**Kick-off: canister vacuum cleaner**

Our retail customers want a corded canister cleaner for dry household dirt, with hose, wand and floor nozzle, for flats with mixed hard floors and rugs. Markets are 230 V, 50 Hz countries outside the EU that use the CEE 7/17 contour plug. Plan for 100,000 a year.

**Targets**
- Body without hose: within 500 × 330 × 270 mm (length, width, height). It must store standing on end, with the wand hung on it.
- Complete mass: 7.5 kg at most, carried in one hand.
- Rated input: 1,600 W at most. Suction power: at least 200 W.
- Cord: at least 4 m of reach, put away without winding by hand.
- Safety to IEC 60335-2-2, double insulated, no earth. A blocked hose must not overheat the machine.
- Emptying: no tool, and no loose dust in the room.
- Wand length adjustable by at least 300 mm without taking it apart, holding 100 N of push or pull.
- Tools: must take the trade's 32 mm taper, 31.25 mm at the tip and 32 mm 35 mm further on.
- Change between carpet and hard floor by foot. Every foot control must survive a 250 N tread.
- Suction adjustable in steps, and quickly reduced from the hand for curtains.
- Works cost: €45 at most. On the shelf it should look dearer than that.

**Our means**

We have tube and sheet metal work, injection and blow moulding, machining, die casting, rubber pressing, spring making, die cutting, painting and final assembly. Regular suppliers cover motors, electronics, plating, textiles, extrusions, hoses, cord sets and fasteners.

Please come back with a layout, the reasoning behind it and an honest check against this list.

## Design

**What the numbers ask for**

If about 15% of the mains power reaches the hose as air power, 200 W needs 1,330 W. I take a 1,400 W through-flow fan motor, which draws 1,400 / 230 = 6.1 A. Its shut-off suction is about 25 kPa, so I design the dust chamber for that. Over a lid opening of about 172 × 178 mm it makes 765 N. I expect about 6.4 kg, which is 63 N on the handle, and design it for 70 N. That leaves nothing for a jerk on the stairs, so handle and screws must be reworked for 3 × 63 = 189 N.

**A bag, not a bin**

A cyclone bin needs no refills, but it is emptied by tipping out loose dust, which the brief rules out. It also adds a separator and a clear bin to the cost. A nonwoven bag on a card collar goes out with the dust in it. Its holder has two clips: press them in and the holder lifts out with the full bag. A flap under the collar springs shut as the lid draws the inlet's spigot out; without it, a 40 mm hole would stay open over the dust.

**Fitting motor, reel and dust into the outline**

The motor's capsule is 140 mm across and the cord reel 130 mm. With the motor under the chamber, the shallow end alone stacks up 101 + 140 mm, plus 15 mm of ground clearance and about 50 mm of lid: 306 mm against 270. So the chamber goes in front and the machinery behind.

With the reel's axis parallel to the motor's, the width is 130 + 140 + 5 mm of walls + 66 mm of wheels = 341 mm against 330. I set the reel's axis across the machine instead, beside the motor, where it takes only 45 mm of the width.

Two 164 mm wheels sit outside the tub and a caster under the nose.

**One chassis that can be tried in the open**

Wiring a motor down in a deep tub is slow. Instead the deck carries the chamber, motor, reel, switch and board, and drops into the tub as one unit held by four screws from below. The cord exit is 38 mm wide, so the 36.4 mm plug passes through with the cord already on the reel.

**Air, heat and a blocked hose**

Air passes the bag, then a 157 × 127 mm foam filter: 30 L/s gives 1.5 m/s. A foam ring seals the fan's eye and a rubber seal shuts the exhaust into a capsule of PA6-GF30 V0. The exhaust cools the motor and the triac's aluminium heat sink, then leaves through a filter and slots in the top. It doesn't reach the reel or the board.

A relief valve behind the filter has a 34 mm seat: 908 mm² × 16 kPa = 14.5 N, which its spring is set to. It feeds the motor air when the hose is shut, and the motor's thermal cut-out backs it up.

**Suction control**

Two keys are to step a triac's firing delay, and a row of lamps is to show the level. A slider on the grip uncovers a bleed hole, so curtains need no bending down.

**A wand that locks without holes**

Plug-together tubes change length only by whole pieces. Two telescoping tubes, 32 and 35 mm, give any of 15 positions 25 mm apart: 14 × 25 = 350 mm. Pierced lock holes would leak air, so the positions are dents 2.4 mm deep, pressed into a closed wall with sloped flanks and round corners.

The button's tooth is 3.4 × 8 mm. It floats on its pin, so the sleeve's window backs it in both directions, and 100 N gives 3.7 MPa in shear. A key in a pressed groove stops the tubes turning or parting.

Bright stainless tube needs no plating, which serves the cost and the shelf. With 0.8 mm walls the two tubes weigh about 0.7 kg; 1.5 mm would add about 0.6 kg to the user's hand.

**A nozzle switched by foot**

The rocker pedal turns two cams that push a hinged brush carrier down against springs. The cams stop 5° past centre, so the setting stays. Rocked back, the brush rises 5.7 mm, which clears the sole's underside. Ribs in the sole stop the pedal's skirt, so a tread goes past the shaft. The two pedals on the body land on the deck after 5 mm, 1 mm before the switch would bottom. They stay inside the rear cover's sloping shoulders, which leaves a rim of at least 2.5 mm beside them over the live parts. If they reached 8.5 mm further out, a sliver of about 0.3 mm would be left at each. The cover falls by about 5.4 mm across the tread, so a level sole just clears the outer rim. Ahead of the tread and inboard of it the cover is as high or higher and stops a sole that overlaps it, so the treads have to be raised.

**Materials and processes at 100,000 a year**

This volume pays for injection moulds.
- Tub, deck, lid, cover, reel frame, body pedals and keys are ABS V0, because they surround live parts. Nozzle and grip are plain ABS.
- The rocker and brake lever need stiffness and are PA6-GF30.
- The grip has a curved bore that a straight core can't leave, so it is two welded halves.
- Foam gaskets are die-cut flat; shaped rubber seals are compression moulded.
- Paint goes only on the handle, trims, wheel caps, latch and panel frame, and chrome on the inlet ring and lock button. That is where a buyer looks.

**Bought parts**

Motor, cord reel, 5 m cord with plug, switches, triac, hose, bag, exhaust filter, brush strip, pins and screws are bought.

**Order of assembly**

1. Screw handle and trims to the tub; fit caster and wheels.
2. Build the deck: valve, seals, motor in its capsule, reel and brake, board, filters, bag, lid, pedals and cover. Test it.
3. Pass the plug out, lower the chassis in and drive four screws.
4. Close the grip round cone, cuff and slider; fit the hose; build wand and nozzle; plug them together.

**Check against the brief**

- Size: met. 441 × 298 × 241 mm over handle, wheel caps and panel.
- Storage on end: to be tested. A rail on the wand's sleeve hangs in a slot in the floor. The plug must be left out by about 100 mm. The wheels reach about 15 mm past the back, so the machine leans; its balance with the wand on has to be worked out first.
- Mass: met, 6.4 kg. Carrying: missed for a jerk; the hand pulls about 85 mm ahead of the handle's screws, two a side and 20.5 mm apart, so 70 N loads each with about 35 × 85 / 20.5 = 145 N in shear. At 189 N it is about 392 N. The handle's ends, the spacing of its screws and the tub's wall behind them have to be worked out for that load, and then tried.
- Input: met, 1,400 W. Suction power: to be tested, about 210 W on the 15% assumption.
- Cord: met. It is 5 m long with the CEE 7/17 plug and a spring rewind, and only a short run stays inside.
- IEC 60335-2-2 and the blocked hose: to be tested. Double insulation: cord and plug have no earth, but the second barrier, clearances and creepage paths round the live parts aren't shown and must be worked out.
- Emptying: no tool, met. Dust release: to be tested with the bag's flap. A bag that has one costs more than a plain one.
- Wand: adjustment met, 350 mm. Holding 100 N: to be tested; the dents' flanks slope by 10°, so only friction and a light spring keep the tooth down. 100 N lifts it with up to 100 × tan 10° = 18 N, where 20° flanks would give 36 N. The spring takes about 5 N of that, and the tooth's two loaded faces need a friction coefficient of 13 / 200 = 0.07 for the rest. Flanks this steep make the dents harder to press, so the pressing must be tried too.
- 32 mm taper: met at grip and wand, 31.25 mm at the tip and 32 mm 35 mm further on.
- Change of floor by foot: met. 250 N tread: to be tested on all three pedals.
- Suction control: slider, met; 20 mm of travel opens a hole of about 15 × 13 mm. Steps by key: missed so far; the board's low-voltage supply, the triac's firing circuit and the lamps have to be worked out.
- Cost: not costed; parts, moulds and labour have to be added up against the €45 before release. The bag, unplated tubes, die-cut seals and limited paint serve it.
- Shelf appeal: to be tested with buyers.

**Weak spots**

- The bag holds under 2 litres in a chamber of about 3.8, so it is changed often. Nothing shows that it is full. Nor does anything stop the lid closing without one, which would leave loose dust to tip out; that stays open until the holder gets a stop.
- The caster's roller is only 22 mm across and will catch on door sills.
- The deck's plate thickens to 4.2 mm for mould draft, and may show sink marks.
- The two pedals on the body are only about 30 mm wide, so the foot has to aim.
- The moulds of tub, lid and trims have steep shut-offs, and the shells and capsule keep some sharp inside corners.
- The gates of nozzle top, rear cover and wheel caps must be trimmed flush.

The model that follows doesn't have the handle for 189 N, the raised treads, the bag holder's stop or the board's control circuit and lamps yet, and its double insulation isn't worked out. All five hold up its release: handle and insulation for safety, the treads because a foot must reach the switch and the rewind, the stop because you want no loose dust, the circuit because you asked for suction in steps.

design.py (build123d, millimetres) builds the pieces and their assembly, and ends with product, the parts list, where each made piece names the folder of its shop programs. Its other words: bodies: what moves as one, the first standing still; joins: how the copies of a body hold; joints: a tree, each at 0 in the pose drawn; stops: copies that meet at the end of a range; followers: pushed along until they touch; rolls: how it runs on the floor; springs: their two ends; cables: drawn only; order: each copy with the way it comes from, and how far; show: about six seconds of the product at work; along: threaded on before the wire is fixed; limbs: a latch, tab or flap that bends as part of its piece; yearly: how many are made in a year; spec: the ratings, loads, sizes and flows of such a product. Part 1 of 3:

FILE: design.py
"""Bagged canister vacuum cleaner with hose, telescopic wand and floor nozzle."""
from functools import cache
from math import asin, cos, degrees, dist, radians, sin, tan

from build123d import *


WALL, THIN, DRAFT, PLAY = 2.5, 2, 0.6, 0.3
PILOT = {2.9: 2.3, 3.5: 2.8, 4.2: 3.4}  # cored holes for tapping screws

# Body: z = 0 is the lid's seam, which falls toward the nose
TILT, GROUND, WHEEL_R, AXLE_X, AXLE_Z = 12, 15, 82, -25, -120
FRONT, REAR, HALF, WAIST, TAPER = -313, 68, 116, -60, 21
OVERHANG, SIDE_DRAFT, NOSE_DRAFT, BILGE_R = 1.5, 1.5, 0.6, 14
LOBE_X, LOBE_R, HOLLOW_HALF, HOLLOW_DRAFT, CHIN_X, CHIN_R = -325, (33, 20), (28, 44), 5, -232, 120
CROWN_X, CROWN_H, CROWN_R, SEAM_X = -150, 56, 520, -34
GRILLE_X, GRILLE_ROWS, GRILLE_COLUMNS, GRILLE_PITCH = -72, 8, 7, (8.5, 21)
PANEL_X, PANEL_HALF, BEZEL, PANEL_T = (-31, 26), (76, 61), 4.5, 1.5
KEY_X, KEY_Y, KEY_D, KEY_TRAVEL, LENS = -6, 47, 14, 0.7, (4, 64)
INLET_TILT, RING_R, LIP_R, LIP_Z = 10, 51, 29.3, 5
LATCH_X, LATCH_Z, LATCH_HALF, LATCH_TURN = FRONT - 0.8, 14, 33, 11
TRACK, HUB_END, CAP_R, SPOKES, WHEEL_TURN = 116, 18, 68, 5, 62
ARCH_R, ARCH_WRAP, ARCH_FOOT = 85, 82, -80
# z, x of the arch's foot on the tub and of its crest; how far it stands off the tub at the crest, before the rear corner and halfway round it
ARCH = [(0, -70, -25, 2.5, 2.5, 2.5), (-20, -86, -30, 9.5, 9, 6), (-45, -103, -52, 18, 16, 9), (-85, -121, -82, 21, 19, 10), (-140, -131, -92, 21, 19, 10)]
BAND = [(-310, -60, -15, 109, 107), (-281, -78, -29, 110.5, 109.5), (-235, -97, -41.5, 112.5, 113.5), (-195, -108, -47, 114.5, 117.5),
        (-150, -118, -49, 117.5, 122), (-100, -127, -47, 121.5, 127.5), (-50, -134, -41, 126, 133)]  # x, bottom, top, y at the bottom and at the top
WINDOW_TOP, WINDOW_LOW = ((-266, -42), (-195, -57), (-70, -58)), ((-280, -62), (-199, -91), (-70, -116))

# Handle: x = 0 is its seam with the side trims, z runs up that seam
HANDLE_LEAN, HANDLE_HALF, HANDLE_R, HANDLE_W, HANDLE_EDGE = 23.5, (103, 109.5), 36, 10.2, 5.5
HANDLE_TOP, HANDLE_LOW, HANDLE_SWEEP = (-85, 10), ((-88, -17), (0, -42.5)), 340
TONGUE, HANDLE_BOSSES, HANDLE_LAND = (11, -37.5, -8), [(5.5, -12.5), (5.5, -33)], -87.8

# Inside the body
CHAMBER_X, CHAMBER_HALF, CHAMBER_R, CHAMBER_DEPTH, CHAMBER_SLOPE, CHAMBER_WALL = (-290, -118), (82, 96), (22, 14), 156, 17, 3.2
GASKET_T, GASKET_W, SEAL_Z, SEAL_D = 5, 8, 3.1, (36, 43.4)
RIB_X, HOLDER_Z, COLLAR_X, COLLAR, BAG_LIFT = (-264, -200, -160), -14.5, -230, 84, 150
KEEPER_Y, PIER_Y, PIER_HALF, CLIP_Y, CLIP_HALF, CLIP_TURN = 78.5, 72.5, 9.5, (68.5, 70.1), 6, 10
COLLAR_LIPS = (-266, -246), (-232, -210)
MOTOR_Y, MOTOR_Z, PORT_X, MOUNT_T, MOUNT_R, SQUEEZE = -26, -80, -114.5, 10, (30, 42), 3
FAN_R, FAN_L, MOTOR_L, EAR_R, EAR_ANGLES, EAR_Z = 65, 40, 110, 76, (35, 145, 215, 325), 5
CAPSULE_L, STACK_X, STACK_HALF, STACK_THROAT, STACK_SQUEEZE, CRADLE_X = 124, (-101.4, 16), (36.7, 35.5), -10, 1.7, -68
FILTER, FILTER_Z, GRID_X, GRID_CELLS, RAIL_X, RAIL_TOP = (8, 157, 127), -81.9, (-129.5, -125.5), (8, 6), -139.2, -64
EXHAUST, EXHAUST_Z = (64, 146, 16), 5
VALVE_Y, VALVE_Z, VALVE_R, VALVE_L, VALVE_LIFT = 59, -38, 17, 27, 3
LANE_HALF, LANE_Z, WEDGE, SPINE_Y = 79, -149, 0.55, 41.3
PARK_X, PARK_Y, RAIL_WEB, RAIL_HEAD = (-303, -274, -252), 48, 2.5, 12
REEL_X, REEL_Z, REEL_R, REEL_Y, OUTLET_Y, OUTLET_Z, OUTLET_D = -35, -105, 65, 92, 62, -150, 38
REEL_SCREWS = [(x, REEL_Y + 1.5) for x in (-56, -4)]
REEL_TABS, REEL_PEG = [(-54, REEL_Y - 8, -34), (-46, REEL_Y - 8, -24)], (-50, -50)
EYE_FACE = [(-0.5, OUTLET_Y - 26), (-1.5, 76), (-10.5, REEL_Y + 3)]
EYE_RIB_X, EYE_RIB_Z, FIN_Y, FIN_T, FIN_R = 23.6, OUTLET_Z + 9.5, OUTLET_Y - 22, 1.2, 0.8
BRAKE_X, BRAKE_Z, BRAKE_SPRING_X, BRAKE_GAP, SHOE_R, SHOE_T, SHOE_HOLE = -8, -24, 14, 2, 7, 5, 4
HINGE_X, HINGE_Y, HINGE_Z, HINGE_D, ARM, GOOSENECK, LID_TURN = -12, 82, 23.5, 4.2, 2.2, (25, 37), 110
PEDAL_X, PEDAL_EDGES, PEDAL_Y, PEDAL_TRAVEL = (5, 38, 55), (70.5, 101), 86, 5
STEM_X, PUSH_X, PUSH_Z, SWITCH_TRAVEL = 14, 30, 7, 6
BOARD_X, BOARD_HALF, BOARD_Z, BOARD_T, TRIAC_AT, WIRE_WAY = (-31, 12), 57, 19, 1.6, (6, -26), (30, -50)
TRIAC_LEGS = [(TRIAC_AT[0] - dx, TRIAC_AT[1] + dy) for dx, dy in ((2.65, -2.54), (6.65, 0), (2.65, 2.54))]
WIRE_PADS = {"live": (-27, -33), "neutral": (-27, -25), "motor": (-15, -26), "return": (-27, -18)}
SINK_PLATE, SINK_T, TAB_Z, FUSE_AT, FUSE_PITCH = (-10, 59, -18, 18), 2, -15.1, (-27, -41), 22.5
MOTOR_LEADS = [(TRIAC_AT[0] - 4.5, TRIAC_AT[1] + dy) for dy in (-12, 12)]
BOARD_SCREWS = [(x, y) for x in (-26, 7) for y in (-52, 52)]
COVER_SCREWS, DECK_SCREWS, DECK_SEAT = [(-22, -100), (-22, 100)], [(47, -62), (47, 62)], -5.2
FLOOR_SCREWS, FLOOR_SEAT = [(-235, -58), (-235, 58)], -136
TRIM_SCREWS, SCREW_PAD = [(-40, -27), (8, -28), (-262, -79)], 4.3
CASTER_X, CASTER_Z, TRAIL, CASTER_R = -216, 26, 16, 11

# Wand and grip: x runs up the wand from the elbow's mouth; tool joints are 32 mm cones
INNER_D, INNER_WALL, OUTER_D, OUTER_WALL, SOCKET = 32, 0.8, 35, 0.8, 35
TIP_D, RUN_ON, CONE_COLLAR = 31.25, 12, 15  # the cones' tip, the room they have to wedge further, and the collar inside the grip
WAND_ANGLE, WAND_ROLL, WAND_L, INNER_END, OUTER_START = 34, 35, 968, 500, 425
NOTCH_X, NOTCH_PITCH, NOTCHES, NOTCH_W, NOTCH_Z, NOTCH_FLANK, GUIDE_W = 405, 25, 15, 3.6, 13.6, 10, 3.2
STROKE = NOTCH_PITCH * (NOTCHES - 1)
GUIDE_L, GUIDE_T, GUIDE_Z = 10, 3, 14.9  # parallel key, DIN 6885 A
GUIDE_X = OUTER_START - GUIDE_L / 2
SLEEVE_X, SLEEVE_R, LOCK_X, LOCK_Z, LOCK_TURN, LOCK_SPRING_X = (388, 470), 20.3, 432, 21.8, 6.2, 449.5
LOCK_RIM, LOCK_HALF, LOCK_TOP, LOCK_ARCH = ((388, 19), (463, 23.25)), (5.4, 15.3), 31, 270
TOOTH_X, TOOTH_Z, TOOTH_TAPER, LOCK_SLOT = (NOTCH_X - 1.6, NOTCH_X + 1.8), NOTCH_Z + 0.2, 1.2, (4.3, 2.7)
LUG_X, LUG_HALF, LUG_R = (455, 460), 3.5, 18.5
GRIP_R, GRIP_BORE, GRIP_RUN, GRIP_BENDS, GRIP_TAIL = 23, 20, 68, ((280, 29), (70, 47)), 12
SLIDER_ANGLE, SLIDER_L, SLIDER_HALF, SLIDER_TRAVEL = 19, 44, 9.6, 20
TRACK_Z, WING, PAD, PAD_T, PAD_SEAT = 14.2, 12, (19, 28, -4.5, 4.5), 6, 19.4
TRACK_END = (SLIDER_L + SLIDER_TRAVEL) / 2
HOSE_R, HOSE_WALL, HOSE_SEAT, CUFF_SEAT, BULGE_Z, CATCH_Z, CATCH_HALF, CATCH_TURN = 23.5, 1.5, 37, 20, 13.5, 35, 7, 4.6
HOSE_PATH = [(-298, 0, 329), (-306, 7, 388), (-274, 47, 436), (-186, 120, 439), (-74, 198, 395), (93, 278, 281), (186, 283, 228), (274, 285, 203),
             (371, 280, 190), (484, 275, 195), (573, 268, 233), (656, 260, 296), (723, 250, 384), (761, 236, 487), (762, 220, 570), (743, 201, 636)]

# Nozzle: x runs back from its front edge, z up from the floor
NOZZLE_X, NOZZLE_Y, NOZZLE_L, NOZZLE_HALF, SOLE_Z, DECK_Z = -632, 192, 103, 130, 3, 5
HUMP = [(28, 10, 39), (42, 24, 47), (75, 36, 56), (110, 40, 60.5), (145, 41, 62.5), (172, 41, 63)]  # x, half width, top
CHEEK = (141, 62), (166, 22)
NECK_X, NECK_Z, BARREL_R, BARREL_HALF, NECK_ANGLE, NECK_RUN, ELBOW_L, NECK_TURN = 138, 30.3, 25, 24, 24, 56, 82, (-21, 24)
SWIVEL_R, SWIVEL_L, TRUNNION_D = 17, 26, 10
SWIVEL_GROOVE, SWIVEL_PINS = 19, (-16.6, 16.6)
ROCKER_X, ROCKER_Z, ROCKER_Y, ROCKER_TURN, CAM_L, CAM_R, CAM_Y, PAST_CENTRE = 59, 37, (-94, -55), 39, 18.7, 2.3, 48, 5
SMALL_WHEEL_X, SMALL_WHEEL_R, SMALL_WHEEL_Y, SMALL_WHEEL_W = 134, 18, 44, 20
CARRIER_TOP = ROCKER_Z - CAM_L * cos(radians(PAST_CENTRE)) - CAM_R
BRUSH_X, BRUSH_HALF, LIP_X, LIP_Y, DUCT_X, DUCT_Z = 11, 118, 50.5, (30, 118), (22, 85), 27
PIVOT_X, PIVOT_Z, PIVOT_D, PIVOT_SEATS, ARM_Y = 95, CARRIER_TOP - THIN / 2, 4, (-110, -47, 47, 110), (29, 52, 120.5)
LIFTER_X, LIFTER, LIFTER_SEAT = (17.5, 92), (6, 70, 1.5), SOLE_Z + 0.8
NOZZLE_SCREWS = [(x, s * y) for x, y in ((60, 113), (108, 33.3)) for s in (-1, 1)]
SHAFT_SEATS, BRUSH_SPRING_Y, STOP_Y = (-100, -43, 43), CAM_Y + 2, (ROCKER_Y[0] + 1, ROCKER_Y[1] - 1)
SHAFT_D, JOURNAL_L, BLADE_X, BLADE_W = 4.4, 3.6, 2.5, 16

# Coil springs: wire, outside diameter, active coils, free and fitted length
SPRINGS = {"pedal": (0.8, 10, 4, 21, 15), "latch": (0.6, 5.5, 10, 27, 19.95), "valve": (1.1, 14.5, 11, 49.5, VALVE_L - CHAMBER_WALL),
           "brake": (0.8, 7, 7, 20.5, 14), "lock": (0.7, 6.4, 4, 10.5, 8), "brush": (0.7, 8.5, 3, 15, CARRIER_TOP - THIN - DECK_Z)}


def slope(angle):
    return tan(radians(angle))


def bend(radius, angle):
    """From the start of a downward bend to its end."""
    return Pos(0, 0, -radius) * Rot(0, angle, 0) * Pos(0, 0, radius)


ALONG_X, ALONG_Y, FLIP = Rot(0, 90, 0), Rot(-90, 0, 0), Rot(180, 0, 0)
BODY = Pos(0, 0, WHEEL_R) * Rot(0, -TILT, 0) * Pos(-AXLE_X, 0, -AXLE_Z)
LEVEL = BODY.inverse()
HANDLE = Pos(BAND[1][0], 0, BAND[1][2]) * Rot(0, HANDLE_LEAN, 0)
HANDLE_SCREWS = [tuple((HANDLE * Pos(x, 0, z)).position)[::2] for x, z in HANDLE_BOSSES]
CROWN = Pos(CROWN_X, 0, CROWN_H - CROWN_R)
INLET = CROWN * Rot(0, -INLET_TILT, 0) * Pos(0, 0, CROWN_R)
MOTOR = Pos(PORT_X + MOUNT_T - SQUEEZE, MOTOR_Y, MOTOR_Z) * ALONG_X
VALVE = Pos(CHAMBER_X[1] + VALVE_Z * slope(DRAFT), VALVE_Y, VALVE_Z) * ALONG_X
UNDER = Pos(0, 0, -WALL - (REAR - 5) * slope(WEDGE)) * Rot(0, -WEDGE, 0)  # the deck's underside, between the pedals
NOZZLE = Pos(NOZZLE_X, NOZZLE_Y, 0)
NECK = NOZZLE * Pos(NECK_X, 0, NECK_Z) * Rot(0, -NECK_ANGLE, 0)
KINK = Pos(NECK_RUN, 0, 0) * Rot(0, NECK_ANGLE - WAND_ANGLE, 0)
SWIVEL = KINK.inverse() * Pos(NECK_RUN, 0, 0) * ALONG_X  # the neck's axis, seen from the elbow
MOUTH = NECK * KINK * Pos(ELBOW_L, 0, 0)
WAND = MOUTH * Rot(WAND_ROLL, 0, 0)
GRIP = MOUTH * Pos(WAND_L, 0, 0)
SLIDER = Pos(GRIP_RUN, 0, 0) * bend(GRIP_BENDS[0][0], SLIDER_ANGLE)
TAIL = Pos(GRIP_RUN, 0, 0) * bend(*GRIP_BENDS[0]) * bend(*GRIP_BENDS[1]) * Pos(GRIP_TAIL, 0, 0)
EARS = [Rot(0, 0, a) * Pos(EAR_R, 0, 0) for a in EAR_ANGLES]
RING_SCREWS = [Rot(0, 0, a) * Pos(39, 0, 0) for a in (0, 120, 240)]


# ---- Features

def cut(*shapes):
    add(list(shapes), mode=Mode.SUBTRACT)


def keep(shape):
    add(shape, mode=Mode.INTERSECT)


def bar(x0, x1, y0, y1, z0, z1, draft=DRAFT, r=0):
    """A rectangle at z0 drawn to z1, narrowing by the draft."""
    with BuildPart() as p:
        for z, less in ((z0, 0), (z1, abs(z1 - z0) * slope(draft))):
            with BuildSketch(Plane(((x0 + x1) / 2, (y0 + y1) / 2, z))) as s:
                Rectangle(abs(x1 - x0) - 2 * less, abs(y1 - y0) - 2 * less)
                if r:
                    fillet(s.vertices(), r - less)
        loft(ruled=True)
    return p.part


def beam(x0, x1, y0, y1, z0, z1, draft=DRAFT, r=0):
    """A bar drawn from x0 to x1."""
    return ALONG_X * bar(-z1, -z0, y0, y1, x0, x1, draft, r)


def turned(*profile):
    """A profile of (radius, z) revolved about z."""
    with BuildPart() as p:
        with BuildSketch(Plane.XZ):
            Polygon(*profile, align=None)
        revolve(axis=Axis.Z)
    return p.part


def post(d, z0, z1, draft=DRAFT, x=0, y=0):
    """A circle at z0 drawn to z1, narrowing by the draft."""
    return Pos(x, y) * turned((0, z0), (d / 2, z0), (d / 2 - abs(z1 - z0) * slope(draft), z1), (0, z1))


def ring(inside, outside, z0, z1):
    return turned((inside / 2, z0), (outside / 2, z0), (outside / 2, z1), (inside / 2, z1))


def across(profile, y0, y1, draft=0):
    """A side view of (x, z) drawn from y0 to y1."""
    with BuildPart() as p:
        with BuildSketch(Plane.XZ.offset(-y0)):
            Polygon(*profile, align=None)
        extrude(amount=abs(y1 - y0), dir=(0, 1 if y1 > y0 else -1, 0), taper=draft)
    return p.part


def beyond(a, b, reach=500):
    """All that lies to the left of the line from a to b in side view."""
    a, b = Vector(a), Vector(b)
    way = (b - a).normalized() * reach
    left = way.rotate(Axis.Z, 90)
    return across([(v.X, v.Y) for v in (a - way, b + way, b + way + left, a - way + left)], -reach, reach)


def rod(d, x, z, y0, y1, draft=0):
    """A post along y."""
    return Pos(x, 0, z) * ALONG_Y * post(d, y0, y1, draft)


def trapezoid(z, xs, halves, grow, radii):
    with BuildSketch(Plane.XY.offset(z)) as s:
        (x0, x1), (a, b) = (xs[0] - grow, xs[1] + grow), (h + grow for h in halves)
        Polygon((x0, -a), (x1, -b), (x1, b), (x0, a), align=None)
        for end, r in zip((0, -1), radii):
            fillet(s.vertices().group_by(Axis.X)[end], max(r + grow, 0.5))
    return s.sketch.face()


def lofted(*sections, ruled=True):
    return Solid.make_loft([s.outer_wire() for s in sections], ruled)


def flanks(shape):
    """A shape and its mirror image on the other side."""
    return [shape, shape.mirror(Plane.XZ)]


def make_spring(name):
    wire, outer, _, _, fitted = SPRINGS[name]
    return ring(outer - 2 * wire, outer, 0, fitted)


# ---- Outer forms of the body

def plan(z, front, rear, half, taper, r_front, r_rear, hollow=None):
    """hollow, between the nose's lobes: the x of its floor, its half widths and its radii."""
    with BuildSketch(Plane.XY.offset(z)) as s:
        with BuildLine():
            Polyline((WAIST, -half), (rear, -half), (rear, half), (WAIST, half))
            Line((front, taper - half), (front, half - taper))
            for side in (-1, 1):
                TangentArc((WAIST, side * half), (front, side * (half - taper)), tangent=(-1, 0))
        make_face()
        fillet(s.vertices().group_by(Axis.X)[0], r_front)
        fillet(s.vertices().group_by(Axis.X)[-1], r_rear)
        if hollow:
            floor, (inner, mouth), radii = hollow
            Polygon((front, mouth), (front, -mouth), (floor, -inner), (floor, inner), align=None, mode=Mode.SUBTRACT)
            for y, r in zip((mouth, inner), radii):
                fillet([v for v in s.vertices() if abs(abs(v.Y) - y) < 0.01], r)
    return s.sketch.face()


def tub_plan(depth, inset):
    """Its back stands upright, and the hollow between its two front lobes deepens toward the floor."""
    i, lean = inset + OVERHANG, depth * slope(NOSE_DRAFT)
    hollow = FRONT + i + depth * slope(HOLLOW_DRAFT), [y + inset * 0.4 + lean / 2 for y in HOLLOW_HALF], (LOBE_R[1] - inset, 12 + inset)
    return plan(-depth, LOBE_X + i + lean, REAR - i - depth * slope(TILT), HALF - i - depth * slope(SIDE_DRAFT), TAPER, LOBE_R[0] - inset, 42 - i, hollow)


@cache
def hull(inset):
    return lofted(tub_plan(0, inset), tub_plan(220, inset))


@cache
def basin(inset):
    """Its floor is level, and curls up under the lobes."""
    with BuildPart() as floor:
        with BuildSketch(Plane.XZ):
            with BuildLine():
                chin = CenterArc((CHIN_X, GROUND + CHIN_R), CHIN_R - inset, 180, 90)
                Polyline(chin @ 1, (150, GROUND + inset), (150, 300), ((chin @ 0).X, 300), chin @ 0)
            make_face()
        extrude(amount=150, both=True)
    with BuildPart() as p:
        add(hull(inset))
        keep(LEVEL * floor.part)
        under = p.faces().filter_by(lambda f: f.normal_at().Z < -0.6)
        fillet([e for e in under.edges() if under.edges().count(e) == 1], BILGE_R - inset)
    return p.part


def crown(inset):
    return CROWN * ALONG_X * Solid.make_sphere(CROWN_R - inset, angle1=-60, angle2=60)


def crown_z(x, y):
    return CROWN_H - CROWN_R + (CROWN_R ** 2 - (x - CROWN_X) ** 2 - y ** 2) ** 0.5


@cache
def dome(inset):
    """Lid and rear cover: a crown between sloping shoulders."""
    i, side = inset, inset * 1.15
    with BuildPart() as p:
        add(lofted(plan(0, FRONT + i, REAR - i, HALF - side, TAPER, 24 - i, 43 - i), plan(60, FRONT + 10 + i, REAR - 16 - i, 82 - side, 34, 10 - i, 26 - i)))
        keep(crown(inset))
    return p.part


def seam(side):
    """What lies behind the lid's rear edge (1) or ahead of the cover's front edge (-1)."""
    foot, top = (SEAM_X - side * 0.4, 0), (SEAM_X - side * 1.2, 45)
    return beyond(top, foot) if side > 0 else beyond(foot, top)


def wall_y(z):
    """The inside of the tub's straight flank."""
    return HALF - OVERHANG - WALL + z * slope(SIDE_DRAFT)


def screw_seat(x, z):
    """The y at which a screw's head bears inside the flank; where that curves in toward the nose, on a pad."""
    return wall_y(z) if x > WAIST else wall_y(z) + WALL - SCREW_PAD - TAPER * ((x - WAIST) / (LOBE_X + OVERHANG - WAIST)) ** 2


# ---- Tub

def axle_stub():
    # Along y, hollow round its screw boss
    end = TRACK + HUB_END + PLAY
    return Pos(AXLE_X, 0, AXLE_Z) * ALONG_Y * turned(
        (0, 110), (12.7, 110), (12.5, TRACK - 0.2), (10, TRACK - 0.2), (9.8, end), (7.8, end), (7.55, 112), (4.3, 112), (4.05, end), (1.8, end), (1.6, 112), (0, 112))


def tub_side_holes():
    return [rod(d, x, z, 88, 180) for d, screws in ((3.4, TRIM_SCREWS), (3.9, HANDLE_SCREWS)) for x, z in screws]


def cord_hole():
    # The plug passes through it, so that the reel goes in with its cord on
    return Pos(0, OUTLET_Y, OUTLET_Z) * ALONG_X * post(OUTLET_D, 20, 100, -DRAFT)


def screw_channels(grow):
    # Up the back, for the screws that clamp deck and cover; their walls carry the deck by the pedals
    r = 4.25 + grow
    return [bar(x - r, 100, y - r, y + r, DECK_SEAT + grow * 1.1, -140, -1, r - 0.25) for x, y in DECK_SCREWS]


def parking_slot():
    # Stood on its back, the cleaner takes the wand's rail here: in under a lobe, then behind the floor
    (front, mouth, end), web, head = PARK_X, RAIL_WEB / 2 + 0.7, RAIL_HEAD / 2 + 0.8
    return bar(front, mouth, PARK_Y - head, PARK_Y + head, -150, -115) + bar(mouth - 5, end, PARK_Y - web, PARK_Y + web, -150, -130)

def eye_fin():
    # It backs the free end of the reel's eye against the plug's blow; the eye slides down behind its lead-in
    x, z, top, low = EYE_RIB_X, EYE_RIB_Z, EYE_RIB_Z + 7, OUTLET_Z - 21
    side = [(x - 25, -200), (x - 9, top), (x - 3, top), (x, z + 2), (x + (z + 2 - low) * slope(DRAFT), low), (x + 10, low), (x + 10, -200)]
    return across(side, FIN_Y - 2, FIN_Y + 2) & bar(x - 30, x + 15, FIN_Y - FIN_T / 2, FIN_Y + FIN_T / 2, top, -200, -DRAFT)

def make_tub():
    with BuildPart() as inside:
        pads = [Pos(x, screw_seat(x, z), z) * bar(-3.3, 3.3, 0.05, 5, 5, -90, -DRAFT) for x, z in TRIM_SCREWS + HANDLE_SCREWS if x < WAIST]
        add([LEVEL * post(81, GROUND, CASTER_Z + WALL, 18, CASTER_X), *(post(13, FLOOR_SEAT + WALL, -150, -2, x, y) for x, y in FLOOR_SCREWS),
             *(channel - deck_wedge() for channel in screw_channels(WALL)), *(p for pad in pads for p in flanks(pad)),
             bar(REEL_X - 22, REEL_X + 22, REEL_Y - 1.7, REEL_Y + 4.7, -163, -195, -DRAFT),
             bar(CRADLE_X - 0.6, CRADLE_X + 0.6, MOTOR_Y - 30, MOTOR_Y + 30, -142, -185, -DRAFT) - MOTOR * capsule_body(THIN)])  # cradle under the motor
        cut(bar(REEL_X - 20.4, REEL_X + 20.4, REEL_Y - 0.35, REEL_Y + 3.35, -163, -195))
        keep(basin(1))
    vents = [at * bar(-2.2, 2.2, -12, 12, -160, -192, 1) for at in GridLocations(8, 0, 9, 1)]  # fresh air for the reel and the relief valve
    with BuildPart() as p:
        add(basin(0))
        cut(basin(WALL))
        split(bisect_by=Plane.XY.offset(-WALL), keep=Keep.BOTTOM)
        add(eye_fin() & basin(1))
        fillet(p.edges(Select.NEW), FIN_R)
        add([inside.part, *flanks(axle_stub())])
        cut(LEVEL * post(75, GROUND - 1, CASTER_Z, 18, CASTER_X), *(post(8.5, FLOOR_SEAT, -150, -2, x, y) for x, y in FLOOR_SCREWS), *screw_channels(0), parking_slot())
        cut(post(13.2, -140, -120, 0, (LEVEL * Pos(CASTER_X, 0, CASTER_Z + WALL / 2)).position.X), cord_hole(), *(Pos(REEL_X - 25, 70) * vent for vent in vents),
            *(post(4, FLOOR_SEAT - 1, FLOOR_SEAT + 4, 0, x, y) for x, y in FLOOR_SCREWS), *(post(4, DECK_SEAT - 1, 0, 0, x, y) for x, y in DECK_SCREWS),
            *(h for hole in tub_side_holes() for h in flanks(hole)))
    return p.part


def handle_plan(z, inset, lean):
    """The handle seen from above. lean: 1 for the draft of its outer skin, under 0 for that of the opening."""
    (x0, z0), (x1, z1), (front, back) = HANDLE_TOP, HANDLE_LOW[0], HANDLE_HALF
    x, wider = x0 + lean * (z - z0) * (x1 - x0) / (z1 - z0), -lean * z * slope(1.5)
    return trapezoid(z, (x, -x0), (front + wider, 2 * back - front + wider), -inset, (HANDLE_R, 15))


@cache
def handle_body(inset):
    """A narrow band whose top sweeps up round the nose; nothing crosses the hand's opening."""
    with BuildPart() as p:
        add(lofted(handle_plan(-60, inset, 1), handle_plan(30, inset, 1)))
        cut(rod(2 * (HANDLE_SWEEP + inset), 0, HANDLE_SWEEP, -150, 150))
        fillet(p.faces().sort_by(Axis.Z)[-1].edges().filter_by(lambda e: e.center().X < 30), HANDLE_EDGE - inset)
        cut(lofted(handle_plan(-61, HANDLE_W - inset, -0.5), handle_plan(30, HANDLE_W - inset, -0.5)), bar(12, 120, -130, 130, -70, 40, 0))
    return p.part


def handle_pilots():
    return [rod(PILOT[3.5] + 0.1, x, z, 112, 90, 0.3) for x, z in HANDLE_BOSSES]


def behind_handle():
    """Past its seam with a side trim."""
    return Pos(0, 95) * Rot(0, 0, 1) * bar(0, 14, -20, 50, -50, 20, 0)


def make_handle():
    length, low, high = TONGUE
    with BuildPart() as tongue:  # it reaches under the side trim, where two screws from inside the tub hold it
        add([bar(-2, length, 88, 110, low, high, 0) & HANDLE.inverse() * hull(-0.1 - THIN), bar(-2.8, -0.1, 88, 100.5, low, high),
             *(rod(7, x, z, 92, screw_seat(*screw) + 13.1, DRAFT) for (x, z), screw in zip(HANDLE_BOSSES, HANDLE_SCREWS))])
        cut(HANDLE.inverse() * hull(-0.1), *handle_pilots())
    with BuildPart() as p:
        add(handle_body(0))
        cut(handle_body(THIN) & bar(-100, -2, -130, 130, -60, 15), beyond(*HANDLE_LOW[::-1]), *flanks(behind_handle()), bar(-100, HANDLE_LAND, -130, 130, -30, 0, 0))
        add(flanks(tongue.part))
    return p.part


def trim_window(y, g):
    with BuildSketch(Plane.XZ.offset(-y)) as s:
        with BuildLine():
            top = ThreePointArc(*((x - g * (n == 0) * 0.7, z + g * (1.3 if n == 0 else 1)) for n, (x, z) in enumerate(WINDOW_TOP)))
            low = ThreePointArc(*((x - g * (n == 0) * 1.5, z - g * (0.5 if n == 0 else 1)) for n, (x, z) in enumerate(WINDOW_LOW)))
            for end in (0, 1):
                Line(top @ end, low @ end)
        make_face()
    return s.sketch.face()


def arch_outline(y, i):
    top = -WALL - 0.8 - i
    with BuildSketch(Plane.XZ.offset(-y)) as s:
        with BuildLine():
            sweep = ThreePointArc((SEAM_X, top), (-95 + i * 0.8, -45 - i * 0.6), (-123 + i, -118 + i / 5))
            Polyline(sweep @ 1, (AXLE_X, -118 + i), (AXLE_X, ARCH_FOOT + i), (REAR + 10, ARCH_FOOT + i), (REAR + 10, top), sweep @ 0)
        make_face()
    return s.sketch.face()


def arch_level(z, edge, crest, at_crest, at_corner, halfway, inset):
    """The arch at one height: it swells from the flank over the wheel, and wraps round the tub's rear corner."""
    r, flank = 42 - OVERHANG, wall_y(z) + WALL
    corner = Vector(REAR - OVERHANG + z * slope(TILT) - r, flank - r, z)
    points = [(edge + inset, flank - 1 - inset, z), (crest, flank + at_crest - inset, z),
              *(corner + Vector(0, r + off - inset).rotate(Axis.Z, -a) for a, off in ((0, at_corner), (25, (at_corner + halfway) / 2), (50, halfway), (88, 2.5)))]
    skin = Edge.make_spline([Vector(p) for p in points], parameters=[0, 4, 9, 11, 13, 16])
    return Face(Wire([skin, *Wire.make_polygon([skin @ 1, (corner.X, 60, z), (edge, 60, z), skin @ 0], close=False).edges()]))


@cache
def trim_body(inset):
    """Two rails round a shallow window, and the arch over the wheel."""
    i = inset
    rows = [Face(Wire.make_polygon([(x, y0 - i, low + i), (x, y1 - i, top - 4 - i * 0.5), (x, y1 - 4 - i * 0.4, top - i), (x, 85, top + 1 - i), (x, 85, low - 1 + i)]))
            for x, low, top, y0, y1 in BAND]
    with BuildPart() as arch:
        add(lofted(*(arch_level(*row, i) for row in ARCH), ruled=False))
        keep(lofted(arch_outline(ARCH_WRAP, i - 0.4), arch_outline(145, i + 0.4)))
    with BuildPart() as p:
        add(lofted(*rows, ruled=False))
        cut(lofted(trim_window(70, i - 3), trim_window(140, i + 2)))
        add(arch.part)
        cut(rod(2 * (ARCH_R + i), AXLE_X, AXLE_Z, 150, 60, 0.6))
    return p.part


def ahead_of_trim():
    return HANDLE * Pos(PLAY, 95, 0) * Rot(0, 0, -1) * bar(-80, 0, -40, 40, -80, 40, 0)


@cache
def make_trim_right():
    with BuildPart() as bosses:
        add([rod(6.2, x, z, 90, 135, -DRAFT) for x, z in TRIM_SCREWS])
        keep(trim_body(1))
    with BuildPart() as p:
        add(trim_body(0))
        cut(trim_body(THIN), ahead_of_trim())
        add([bosses.part, bar(-5, 5, HALF - 3, HALF + 0.5, -4, -WALL - 0.4, 0)])  # a land for the gate, under the deck's rim
        cut(hull(0), *(rod(PILOT[2.9] + 0.1, x, z, screw_seat(x, z), screw_seat(x, z) + 10.2, DRAFT) for x, z in TRIM_SCREWS))
    return p.part


def make_trim_left():
    return make_trim_right().mirror(Plane.XZ)


# ---- Wheels and caster

def make_wheel():
    with BuildPart() as p:  # a lip in the dish holds the cap
        add(turned((10.25, 0), (12.4, 0), (12.6, 11), (CAP_R + 2.2, 11), (CAP_R + 2.5, 27.5), (76, 27.5), (76.4, 0), (78.8, 0), (78.4, 28), (76.5, 30), (CAP_R + 0.9, 30),
                   (CAP_R + 0.3, 29), (CAP_R + 0.2, 17.5), (CAP_R - 0.1, 16.5), (CAP_R - 0.1, 15.9), (CAP_R + 0.5, 15.8), (CAP_R + 0.4, 13.5), (12.6, 13.5), (12.4, HUB_END), (10.05, HUB_END)))
    return p.part


def make_tyre():
    with BuildPart() as p:
        with BuildSketch(Plane.XZ):
            with BuildLine():
                ThreePointArc((WHEEL_R - 1.6, 0), (WHEEL_R, 14), (WHEEL_R - 1.6, 28))
                Polyline((WHEEL_R - 1.6, 28), (78.4, 28), (78.8, 0), (WHEEL_R - 1.6, 0))
            make_face()
        revolve(axis=Axis.Z)
    return p.part


def cap_window(grow):
    with BuildSketch(Plane.XY.offset(34)) as s:
        with BuildLine():
            Polyline((59, -21), (13, 0), (59, 21))
            RadiusArc((59, 21), (59, -21), 62.5)
        make_face()
        fillet(s.vertices(), 4)
        if grow:
            offset(amount=grow)
    return extrude(s.sketch, -13, taper=8)


def cap_body(inset):
    with BuildPart() as p:
        with BuildSketch(Plane.XZ):
            with BuildLine():
                Polyline((0, 33 - inset), (0, 13.5), (CAP_R - 0.15 - inset, 13.5), (CAP_R - 0.45 - inset, 30.5 - inset))
                TangentArc((0, 33 - inset), (CAP_R - 0.45 - inset, 30.5 - inset), tangent=(1, 0))
            make_face()
            with Locations((12.5, 33.2 - inset)):  # a groove round the centre
                Circle(0.8, mode=Mode.SUBTRACT)
        revolve(axis=Axis.Z)
        with PolarLocations(0, SPOKES):
            cut(cap_window(inset))
    return p.part


def make_wheel_cap():
    with BuildPart() as p:
        add(cap_body(0))
        cut(cap_body(1.8))
        add(turned((CAP_R - 1, 13.5), (CAP_R, 13.5), (CAP_R + 0.4, 15), (CAP_R + 0.4, 15.7), (CAP_R - 1, 15.8)))  # snap bead
    return p.part


def make_caster():
    with BuildPart() as p:
        add([post(58, CASTER_Z - WALL, CASTER_Z, 0), post(12, CASTER_Z, CASTER_Z + WALL + PLAY, 0), post(7.4, CASTER_Z - 1, 15.5)])
        add(flanks(bar(TRAIL - 7, TRAIL + 7, 8.2, 11, CASTER_Z - 1, CASTER_R - 6.5)))
        cut(post(PILOT[3.5] + 0.15, CASTER_Z + 3, 15), rod(2.95, TRAIL, CASTER_R, -20, 20))
    return p.part


def make_caster_roller():
    return turned((1.75, -8), (3.6, -8), (3.8, -1), (8.6, -1), (8.8, -8), (CASTER_R - 0.3, -8), (CASTER_R, 0), (CASTER_R - 0.3, 8), (8.8, 8), (8.6, 1), (3.8, 1), (3.6, 8), (1.75, 8), (1.66, 0))


# ---- Deck with the dust chamber

def chamber(z, grow):
    return trapezoid(z, CHAMBER_X, CHAMBER_HALF, grow, CHAMBER_R)


@cache
def bucket(grow):
    floor = Plane(Pos(CHAMBER_X[1], 0, -CHAMBER_DEPTH) * Rot(0, CHAMBER_SLOPE, 0)).offset(WALL - grow)
    with BuildPart() as p:
        add(lofted(chamber(0, grow), chamber(-170, grow - 170 * slope(DRAFT))))
        split(bisect_by=floor)
        fillet(p.faces().filter_by(floor)[0].edges(), 2 + grow)
    return p.part


def port_holes():
    """The fan's grid and the relief valve's ports."""
    slots = [MOTOR * bar(-h, h, y - 3.5, y + 3.5, 30, -16, 0.1) for y, h in ((-18, 18), (-9, 25), (0, 27), (9, 25), (18, 18))]
    spider = [post(15.2, -1, 30), bar(-30, 30, -1.5, 1.5, -1, 30), bar(-1.5, 1.5, -30, 30, -1, 30)]
    return [*slots, *(VALVE * port for port in (post(2 * VALVE_R - 1.4, -1, 30, -DRAFT) - spider).solids()), VALVE * post(7.3, -1, 30, -DRAFT)]


def deck_wedge():
    """It gives the mould's slide its draft under the plate."""
    x0, x1 = CHAMBER_X[1] + 1, REAR - 5
    return across([(x0, -1), (x1, -1), (x1, -WALL), (x0, -WALL - (x1 - x0) * slope(WEDGE))], -LANE_HALF, LANE_HALF)


def wall_ribs():
    """They brace the chamber's back against the suction."""
    x, low = CHAMBER_X[1], LANE_Z + 1
    with BuildPart() as p:
        add([MOTOR * Rot(0, 0, a) * bar(MOUNT_R[1] + 1, EAR_R + 1, -1.2, 1.2, -11, -2.5) for a in (0, 90, 180, 270, *EAR_ANGLES)])
        add([beam(x, x + 14, SPINE_Y - 1.2, SPINE_Y + 1.2, low, -2), beam(x, x + 13.5, SPINE_Y, LANE_HALF - 1, MOTOR_Z - 1.3, MOTOR_Z + 1.3)])
        keep(beam(x - 2, x + 20, 0.5 - LANE_HALF, LANE_HALF - 0.5, low - 0.5, -2))
    return p.part


def holder_piers(inset):
    """Dents in the chamber's flanks: they locate the bag holder, and carry the washers that its clips catch under."""
    return flanks(bar(COLLAR_X - PIER_HALF + inset, COLLAR_X + PIER_HALF - inset, PIER_Y + inset, 110, -inset, -170, -DRAFT))


def sink_window(grow, z0, z1, draft=DRAFT):
    return Pos(*TRIAC_AT) * bar(-7.5 - grow, 4.5 + grow, -20.5 - grow, 20.5 + grow, z0, z1, draft, 2 + grow)


def make_deck():
    (ex, ey, _), seat, pedals, keepers = EXHAUST, SQUEEZE - MOUNT_T, (-PEDAL_Y, PEDAL_Y), (-KEEPER_Y, KEEPER_Y)
    with BuildPart() as ribs:  # they carry the bag holder and keep air ways round the bag; the last pair wedges the filter's frame against the wall
        add([*(rib for x in RIB_X for rib in flanks(bar(x - 0.5, x + 0.5, 73, 102, HOLDER_Z, -160, -DRAFT))), *flanks(bar(RAIL_X - 1.2, RAIL_X, 76, 102, RAIL_TOP, -160, -DRAFT)), *holder_piers(0)])
        keep(bucket(1))
    with BuildPart() as fittings:  # on the chamber's back and under its floor
        add([wall_ribs(), VALVE * post(11, VALVE_L - VALVE_LIFT, 1, -DRAFT), *(MOTOR * ear * post(7.6, EAR_Z, -11, -1) for ear in EARS),
             MOTOR * turned((0, -11), (MOUNT_R[1] + 2.2, -11), (MOUNT_R[1] + 2, -2), (MOUNT_R[1] + 0.1, -2), (MOUNT_R[1] - 0.1, seat), (0, seat)),
             *(post(7.6, FLOOR_SEAT + WALL, -110, -1, x, y) for x, y in FLOOR_SCREWS)])
        cut(bucket(1))
    with BuildPart() as pail:
        add(bucket(CHAMBER_WALL))
        cut(bucket(0))
        add(ribs.part)
        cut(*holder_piers(WALL + 0.3))
    slot = bar(GRILLE_X - 11, GRILLE_X + 14, MOTOR_Y - 4, MOTOR_Y + 4, 1, -5)  # for the exhaust, too narrow for a finger
    slots = [at * slot for at in GridLocations(28, 10.8, 2, 6)]
    with BuildPart() as p:
        extrude(plan(0, FRONT, REAR, HALF, TAPER, 24, 43), WALL, dir=(0, 0, -1))
        extrude(tub_plan(0, 0), WALL, dir=(0, 0, -1))  # it roofs the lobes
        extrude(chamber(0, 1), WALL, dir=(0, 0, -1), mode=Mode.SUBTRACT)
        add([bar(FRONT - 1.5, FRONT + 1, -20, 20, 0, -WALL, 0),  # keeper for the latch
             deck_wedge(),
             *flanks(bar(-40, 0, wall_y(-WALL) - 2.2, wall_y(-WALL) - 0.15, -1, -8, 2)),  # tabs that locate it in the tub
             bar(GRILLE_X - ex / 2 - 1.8, GRILLE_X + ex / 2 + 1.8, -ey / 2 - 1.8, ey / 2 + 1.8, -1, 15, r=3),  # tray for the exhaust filter
             *(post(11, -1, -18, x=STEM_X, y=y) for y in pedals), *(post(6, BOARD_Z, -1, -DRAFT, x, y) for x, y in BOARD_SCREWS),
             *(lug for y in (HINGE_Y - 3.5, HINGE_Y + 3.5) for lug in flanks(bar(HINGE_X - 6, HINGE_X + 6, y - 1.2, y + 1.2, HINGE_Z + 1, -1, -DRAFT) - hinge_slot())),
             pail.part, fittings.part, *(post(7.6, -1, -14.5, x=COLLAR_X, y=y) for y in keepers)])
        cut(bar(GRILLE_X - ex / 2, GRILLE_X + ex / 2, -ey / 2, ey / 2, EXHAUST_Z, 16, -DRAFT, 1),
            bar(GRILLE_X - ex / 2 + 1.6, GRILLE_X + ex / 2 - 1.6, 1.6 - ey / 2, ey / 2 - 1.6, 0, 16, -DRAFT), *slots,  # the air spreads under the whole filter
            *(post(4, 1, -4, 0, x, y) for x, y in DECK_SCREWS + REEL_SCREWS), *(post(3.3, 1, -4, 0, x, y) for x, y in COVER_SCREWS),
            *(post(PILOT[2.9] + 0.15, BOARD_Z, 0, x=x, y=y) for x, y in BOARD_SCREWS), *(post(PILOT[3.5] + 0.1, 0, -12.6, x=COLLAR_X, y=y) for y in keepers),
            *(post(7, 0, -16, x=STEM_X, y=y) for y in pedals), *(bar(PUSH_X - 6, PUSH_X + 6, y - 6, y + 6, 1, -4, 0) for y in pedals),
            post(9.5, 1, -4, 0, *WIRE_WAY), sink_window(0, 1, -4), *flanks(bar(HINGE_X - 30, HINGE_X + 10, HINGE_Y - 2, HINGE_Y + 2, 0, -4, 0)),
            *port_holes(), *(MOTOR * ear * post(PILOT[3.5] + 0.1, EAR_Z, -7.5) for ear in EARS),
            *(post(PILOT[3.5] + 0.1, FLOOR_SEAT + WALL, FLOOR_SEAT + 14.5, x=x, y=y) for x, y in FLOOR_SCREWS))
    return p.part


def hinge_slot():
    r = (HINGE_D + PLAY) / 2
    return rod(2 * r, HINGE_X, HINGE_Z, 60, 100) + bar(HINGE_X - r, HINGE_X + r, 60, 100, HINGE_Z, HINGE_Z + 3, -2)


def make_grommet():
    """Round the two supply leads to the board."""
    return turned((3.2, -5.3), (4.4, -5.3), (5.5, -3.1), (4.8, -2.9), (4.8, 0), (7, 0), (7, 2), (3.2, 2))


def make_sink_seal():
    """It holds the heat sink in the deck, and shuts the exhaust in round it and the motor's leads."""
    x, y = TRIAC_AT
    under = (UNDER * Pos(x, y)).position.Z
    with BuildPart() as p:
        add([sink_window(0.2, under, 0.05, 0), sink_window(1, under, under - 1.5, 0), sink_window(0.7, 0.05, 0.6, 30)])
        cut(bar(x + 0.2, x + SINK_T - 0.2, y + SINK_PLATE[2] + 0.2, y + SINK_PLATE[3] - 0.2, 1, -6, 0), *(post(2, 1, -6, 0, *lead) for lead in MOTOR_LEADS))
    return p.part


def make_gasket():
    """Soft closed-cell foam."""
    with BuildPart() as p:
        extrude(chamber(0, 2 + GASKET_W), GASKET_T, dir=(0, 0, 1))
        extrude(chamber(0, 2), GASKET_T, dir=(0, 0, 1), mode=Mode.SUBTRACT)
    return p.part


def collar_windows():
    """The mould reaches through them to form the lips."""
    return [w for x0, x1 in COLLAR_LIPS for w in flanks(bar(x0 - 0.3, x1 + 0.3, COLLAR / 2 - 4.3, COLLAR / 2 + PLAY, HOLDER_Z + WALL + 2 + PLAY, HOLDER_Z - 1, -DRAFT))]


def clip_windows():
    return flanks(bar(COLLAR_X - CLIP_HALF - 0.5, COLLAR_X + CLIP_HALF + 0.5, CLIP_Y[1], 90, -20, -1.2, 0))


def holder_clip():
    """It stands on the holder's plate; its barb rides down over the keeper's washer and springs out under it."""
    (inner, outer), top, barb = CLIP_Y, HOLDER_Z + WALL, PIER_Y - 0.6
    side = [(inner, top), (outer, top), (outer + 0.1, -5.5), (barb, -1.2), (barb, -0.4), (outer, -0.4), (outer - 0.15, 12), (inner + 0.3, 12)]
    return Pos(COLLAR_X) * Rot(0, 0, 90) * across(side, -CLIP_HALF - 1, CLIP_HALF + 1) & bar(COLLAR_X - CLIP_HALF, COLLAR_X + CLIP_HALF, 60, 80, top, 13)

def make_bag_holder():
    """Press its two clips in, and it lifts out with the full bag. The collar slides in from behind, under four lips that strip it off the spigot as the lid opens."""
    c, top, front, back, notch = COLLAR / 2 + PLAY, HOLDER_Z + WALL, COLLAR_X - 46, COLLAR_X + 46, PIER_HALF + 0.5
    with BuildPart() as p:
        add(bar(front, back, -80, 80, top, HOLDER_Z, 0, 6))
        add([bar(COLLAR_X - c - 1.8, COLLAR_X - c, -75, 75, top, top + 6), *flanks(bar(COLLAR_X - c - 1, back - 2, c, c + 1.8, top, top + 5)),
             *(rib for x in (COLLAR_X - notch - 2, COLLAR_X + notch + 2) for rib in flanks(bar(x - 0.8, x + 0.8, c + 1, 78, top, top + 4.5))),
             *(lip for x0, x1 in COLLAR_LIPS for lip in flanks(bar(x0, x1, COLLAR / 2 - 4, c + 1, top + 2 + PLAY, top + 4.5))),
             across([(COLLAR_X + c, top), (COLLAR_X + c + 0.7, top + 0.6), (back - 0.5, top)], -40, 40)])  # the card clicks in over this ridge
        cut(bar(COLLAR_X - 30, COLLAR_X + 90, -30, 30, 0, -20, 0.1, 29), *collar_windows(), *clip_windows(), *flanks(bar(COLLAR_X - notch, COLLAR_X + notch, PIER_Y - 0.45, 90, top, -20, 0)))
        add(flanks(holder_clip()))
    return p.part


def make_bag():
    """Nonwoven bag on a card collar, whose rubber lip is drawn stretched over the spigot."""
    top, (x0, x1) = HOLDER_Z + WALL, (CHAMBER_X[0] + 6, RAIL_X - 1)
    with BuildPart() as p:
        for inset, mode in ((0, Mode.ADD), (0.8, Mode.SUBTRACT)):
            pillow = across([(x0 + inset, -30 - inset), (x1 - inset, -30 - inset), (x1 - inset, -144 + inset), (x0 + inset, -99 + inset)], inset - 70, 70 - inset)
            add([pillow.fillet(20 - inset, pillow.edges()), post(56 - 2 * inset, top, -40, 0, COLLAR_X)], mode=mode)
        add(bar(COLLAR_X - COLLAR / 2, COLLAR_X + COLLAR / 2, -COLLAR / 2, COLLAR / 2, top, top + 2, 0, 5))
        cut(post(40.5, top - 1, top + 3, 0, COLLAR_X))
        # The flap that shuts the hole, held open by the spigot
        add(Pos(COLLAR_X - 22, 0, top) * Rot(0, 74, 0) * post(44, -0.8, 0, 0, 21) & post(54, top + 1, -60, 0, COLLAR_X))
    return p.part


def filter_outline(grow, x0, x1, draft):
    _, w, h = FILTER
    return beam(x0, x1, -w / 2 - grow, w / 2 + grow, FILTER_Z - h / 2 - grow, FILTER_Z + h / 2 + grow, draft, 3 + grow)


def make_filter_frame():
    """Its grid stands off the wall on pins, so that the fan draws through all the foam; the relief valve opens behind it."""
    (x0, x1), (columns, rows), wall, lean = GRID_X, GRID_CELLS, CHAMBER_X[1], slope(DRAFT)
    dy, dz = (FILTER[1] - 1.5) / columns, (FILTER[2] - 1.5) / rows
    cells, crossings = ([(at.position.X, FILTER_Z + at.position.Y) for at in GridLocations(dy, dz, columns - n, rows - n)] for n in (0, 1))
    cell, pin = beam(x1, x0, 0.8 - dy / 2, dy / 2 - 0.8, 0.8 - dz / 2, dz / 2 - 0.8, -DRAFT), beam(x1, wall + 1, -0.8, 0.8, -0.8, 0.8)
    with BuildPart() as p:
        add(filter_outline(2, wall + 1, RAIL_X - 2, DRAFT))
        keep(across([(wall, 0), (wall - 160 * lean, -160), (RAIL_X + (160 + RAIL_TOP) * lean, -160), (RAIL_X + RAIL_TOP * lean, 0)], -90, 90))
        cut(filter_outline(-0.2, x0, RAIL_X - 3, -DRAFT), filter_outline(-0.2, x1, wall + 2, -DRAFT), *(Pos(0, y, z) * cell for y, z in cells))
        add([Pos(0, y, z) * pin & bar(x0, wall + z * lean, -90, 90, 0, -160, 0) for y, z in crossings if dist((y, z), (MOTOR_Y, MOTOR_Z)) > MOUNT_R[0] and abs(y - VALVE_Y) > VALVE_R + 2.5])
    return p.part


def make_motor_filter():
    t, w, h = FILTER
    return bar(-h / 2, h / 2, -w / 2, w / 2, 0, t, 0, 3)


def make_exhaust_filter():
    x, y, h = EXHAUST
    return bar(-x / 2 - 0.2, x / 2 + 0.2, -y / 2 - 0.2, y / 2 + 0.2, 0, h, 0, 1.2)


def make_poppet():
    """It seats on its rim, lifts at 16 kPa and passes 18 litres a second at 19 kPa."""
    r = VALVE_R
    return turned((0, 10), (1.85, 10), (2, -2.6), (r + 1.2, -2.6), (r + 1.2, 0), (r, 0), (r - 0.1, -0.6), (3.55, -0.6), (3.28, VALVE_L), (1.45, VALVE_L), (1.3, 12.5), (0, 12.5))


# ---- Motor and cord reel

def motor_end(grow, z0, z1, draft):
    """The motor's rear bearing boss and the bridge across it, which keys it in its mount and the mount in the capsule."""
    return post(28 + 2 * grow, z0, z1, draft) + bar(-6 - grow, 6 + grow, -19 - grow, 19 + grow, z0, z1, draft, 1 + grow)


def make_motor():
    with BuildPart() as p:
        add(turned((20, -3), (MOUNT_R[0], -3), (MOUNT_R[0], 0), (FAN_R - 4, 0), (FAN_R, 4), (FAN_R, FAN_L), (39, FAN_L), (39, 98), (0, 98), (0, 84), (20, 84)))
        cut(bar(-16, 16, -45, 45, 56, 82, 0))
        add([motor_end(0, 97, MOTOR_L, 0), bar(-44, 44, -6, 6, 85, 96, 0), *flanks(bar(-3, 3, 29.6, 30.4, 97, 104, 0))])  # brush holders and terminals
    return p.part


def make_front_mount():
    """Closed-cell foam: it seals the fan's eye and holds the motor back in its rear mount."""
    return ring(2 * MOUNT_R[0], 2 * MOUNT_R[1], 0, MOUNT_T)


def make_fan_seal():
    """Stretched over the fan's housing, it carries the motor in the capsule and shuts the exhaust in behind it."""
    r, z = FAN_R, FAN_L
    return turned((r - 0.3, z - 16), (r + 1.6, z - 16), (r + 1.8, z - 12.5), (r + 2.95, z - 11), (r + 2.95, z - 9), (r + 1.8, z - 6.5), (r + 1.6, z + 2), (r - 4, z + 2), (r - 4, z), (r - 0.3, z))


def make_rear_mount():
    return motor_end(5.2, MOTOR_L - 10, MOTOR_L + 4, DRAFT) - motor_end(-0.4, MOTOR_L - 11, MOTOR_L, 0)


def capsule_body(grow):
    end = CAPSULE_L + grow
    return turned((0, EAR_Z), (FAN_R + 3 + grow, EAR_Z), (FAN_R + 2.5 + grow, FAN_L + 4 + grow / 2), (49 + grow, FAN_L + 12 + grow), (48.2 + grow, end), (0, end))


def stack_outline(z, grow):
    return Pos(0, MOTOR_Y) * trapezoid(z, STACK_X, STACK_HALF, grow, (2, 2))


def stack_rooms(grow):
    """Inside the stack on the capsule's back, over its rim, and in its throat."""
    room, rim = lofted(stack_outline(0, grow - 0.95), stack_outline(-50, grow - 1.5)), STACK_SQUEEZE - GASKET_T
    over = UNDER * bar(STACK_X[0] - 3, STACK_X[1] + 3, MOTOR_Y - 40, MOTOR_Y + 40, rim, 40, 0)
    return [MOTOR.inverse() * shape for shape in (room, over, room & bar(STACK_THROAT, 30, -80, 30, 0, -60))]


def make_capsule():
    """The exhaust leaves the motor's tail, rises past the heat sink and runs forward in the stack to the filter; it reaches nothing else."""
    (room, over, throat), seat, back, half = stack_rooms(0), MOTOR_L + 3.9, CAPSULE_L + 0.5, STACK_HALF[0] + 1.1
    with BuildPart() as p:
        add([capsule_body(THIN), bar(MOTOR_Z, -30, -half, half, EAR_Z, back) - [room, over]])
        with Locations(*EARS):
            add(bar(-10, 5.5, -6, 6, EAR_Z, EAR_Z + WALL, 0, 4))
            cut(post(4, 0, 10, 0))
        cut(capsule_body(0), throat)
        add(motor_end(5 + THIN, MOTOR_L - 9, CAPSULE_L + 1, -DRAFT))
        cut(motor_end(5, MOTOR_L - 9, seat, DRAFT), motor_end(5, seat + THIN, CAPSULE_L + 3, -DRAFT))
        with Locations((-62, 0)), GridLocations(3.5, 50, 2, 2):  # two clips for the supply leads
            add(bar(-0.75, 0.75, -3, 3, back - 1, back + 7))
    return p.part


def make_stack_gasket():
    """Soft closed-cell foam."""
    with BuildPart() as p:
        extrude(stack_outline(0, 3.5), GASKET_T, dir=(0, 0, 1))
        extrude(stack_outline(0, -3.5), GASKET_T, dir=(0, 0, 1), mode=Mode.SUBTRACT)
    return p.part


def behind_eye(ahead):
    """What lies behind the cord's eye, which follows the tub's back."""
    rows = [[(x - ahead + REAR - OVERHANG - WALL + z * slope(TILT), y, z) for x, y in [*EYE_FACE, (60, REEL_Y + 3), (60, EYE_FACE[0][1])]] for z in (-230, 30)]
    return lofted(*(Face(Wire.make_polygon(row)) for row in rows))


def reel_pilots():
    return [post(PILOT[3.5] + 0.1, -WALL, -14.5, x=x, y=y) for x, y in REEL_SCREWS]
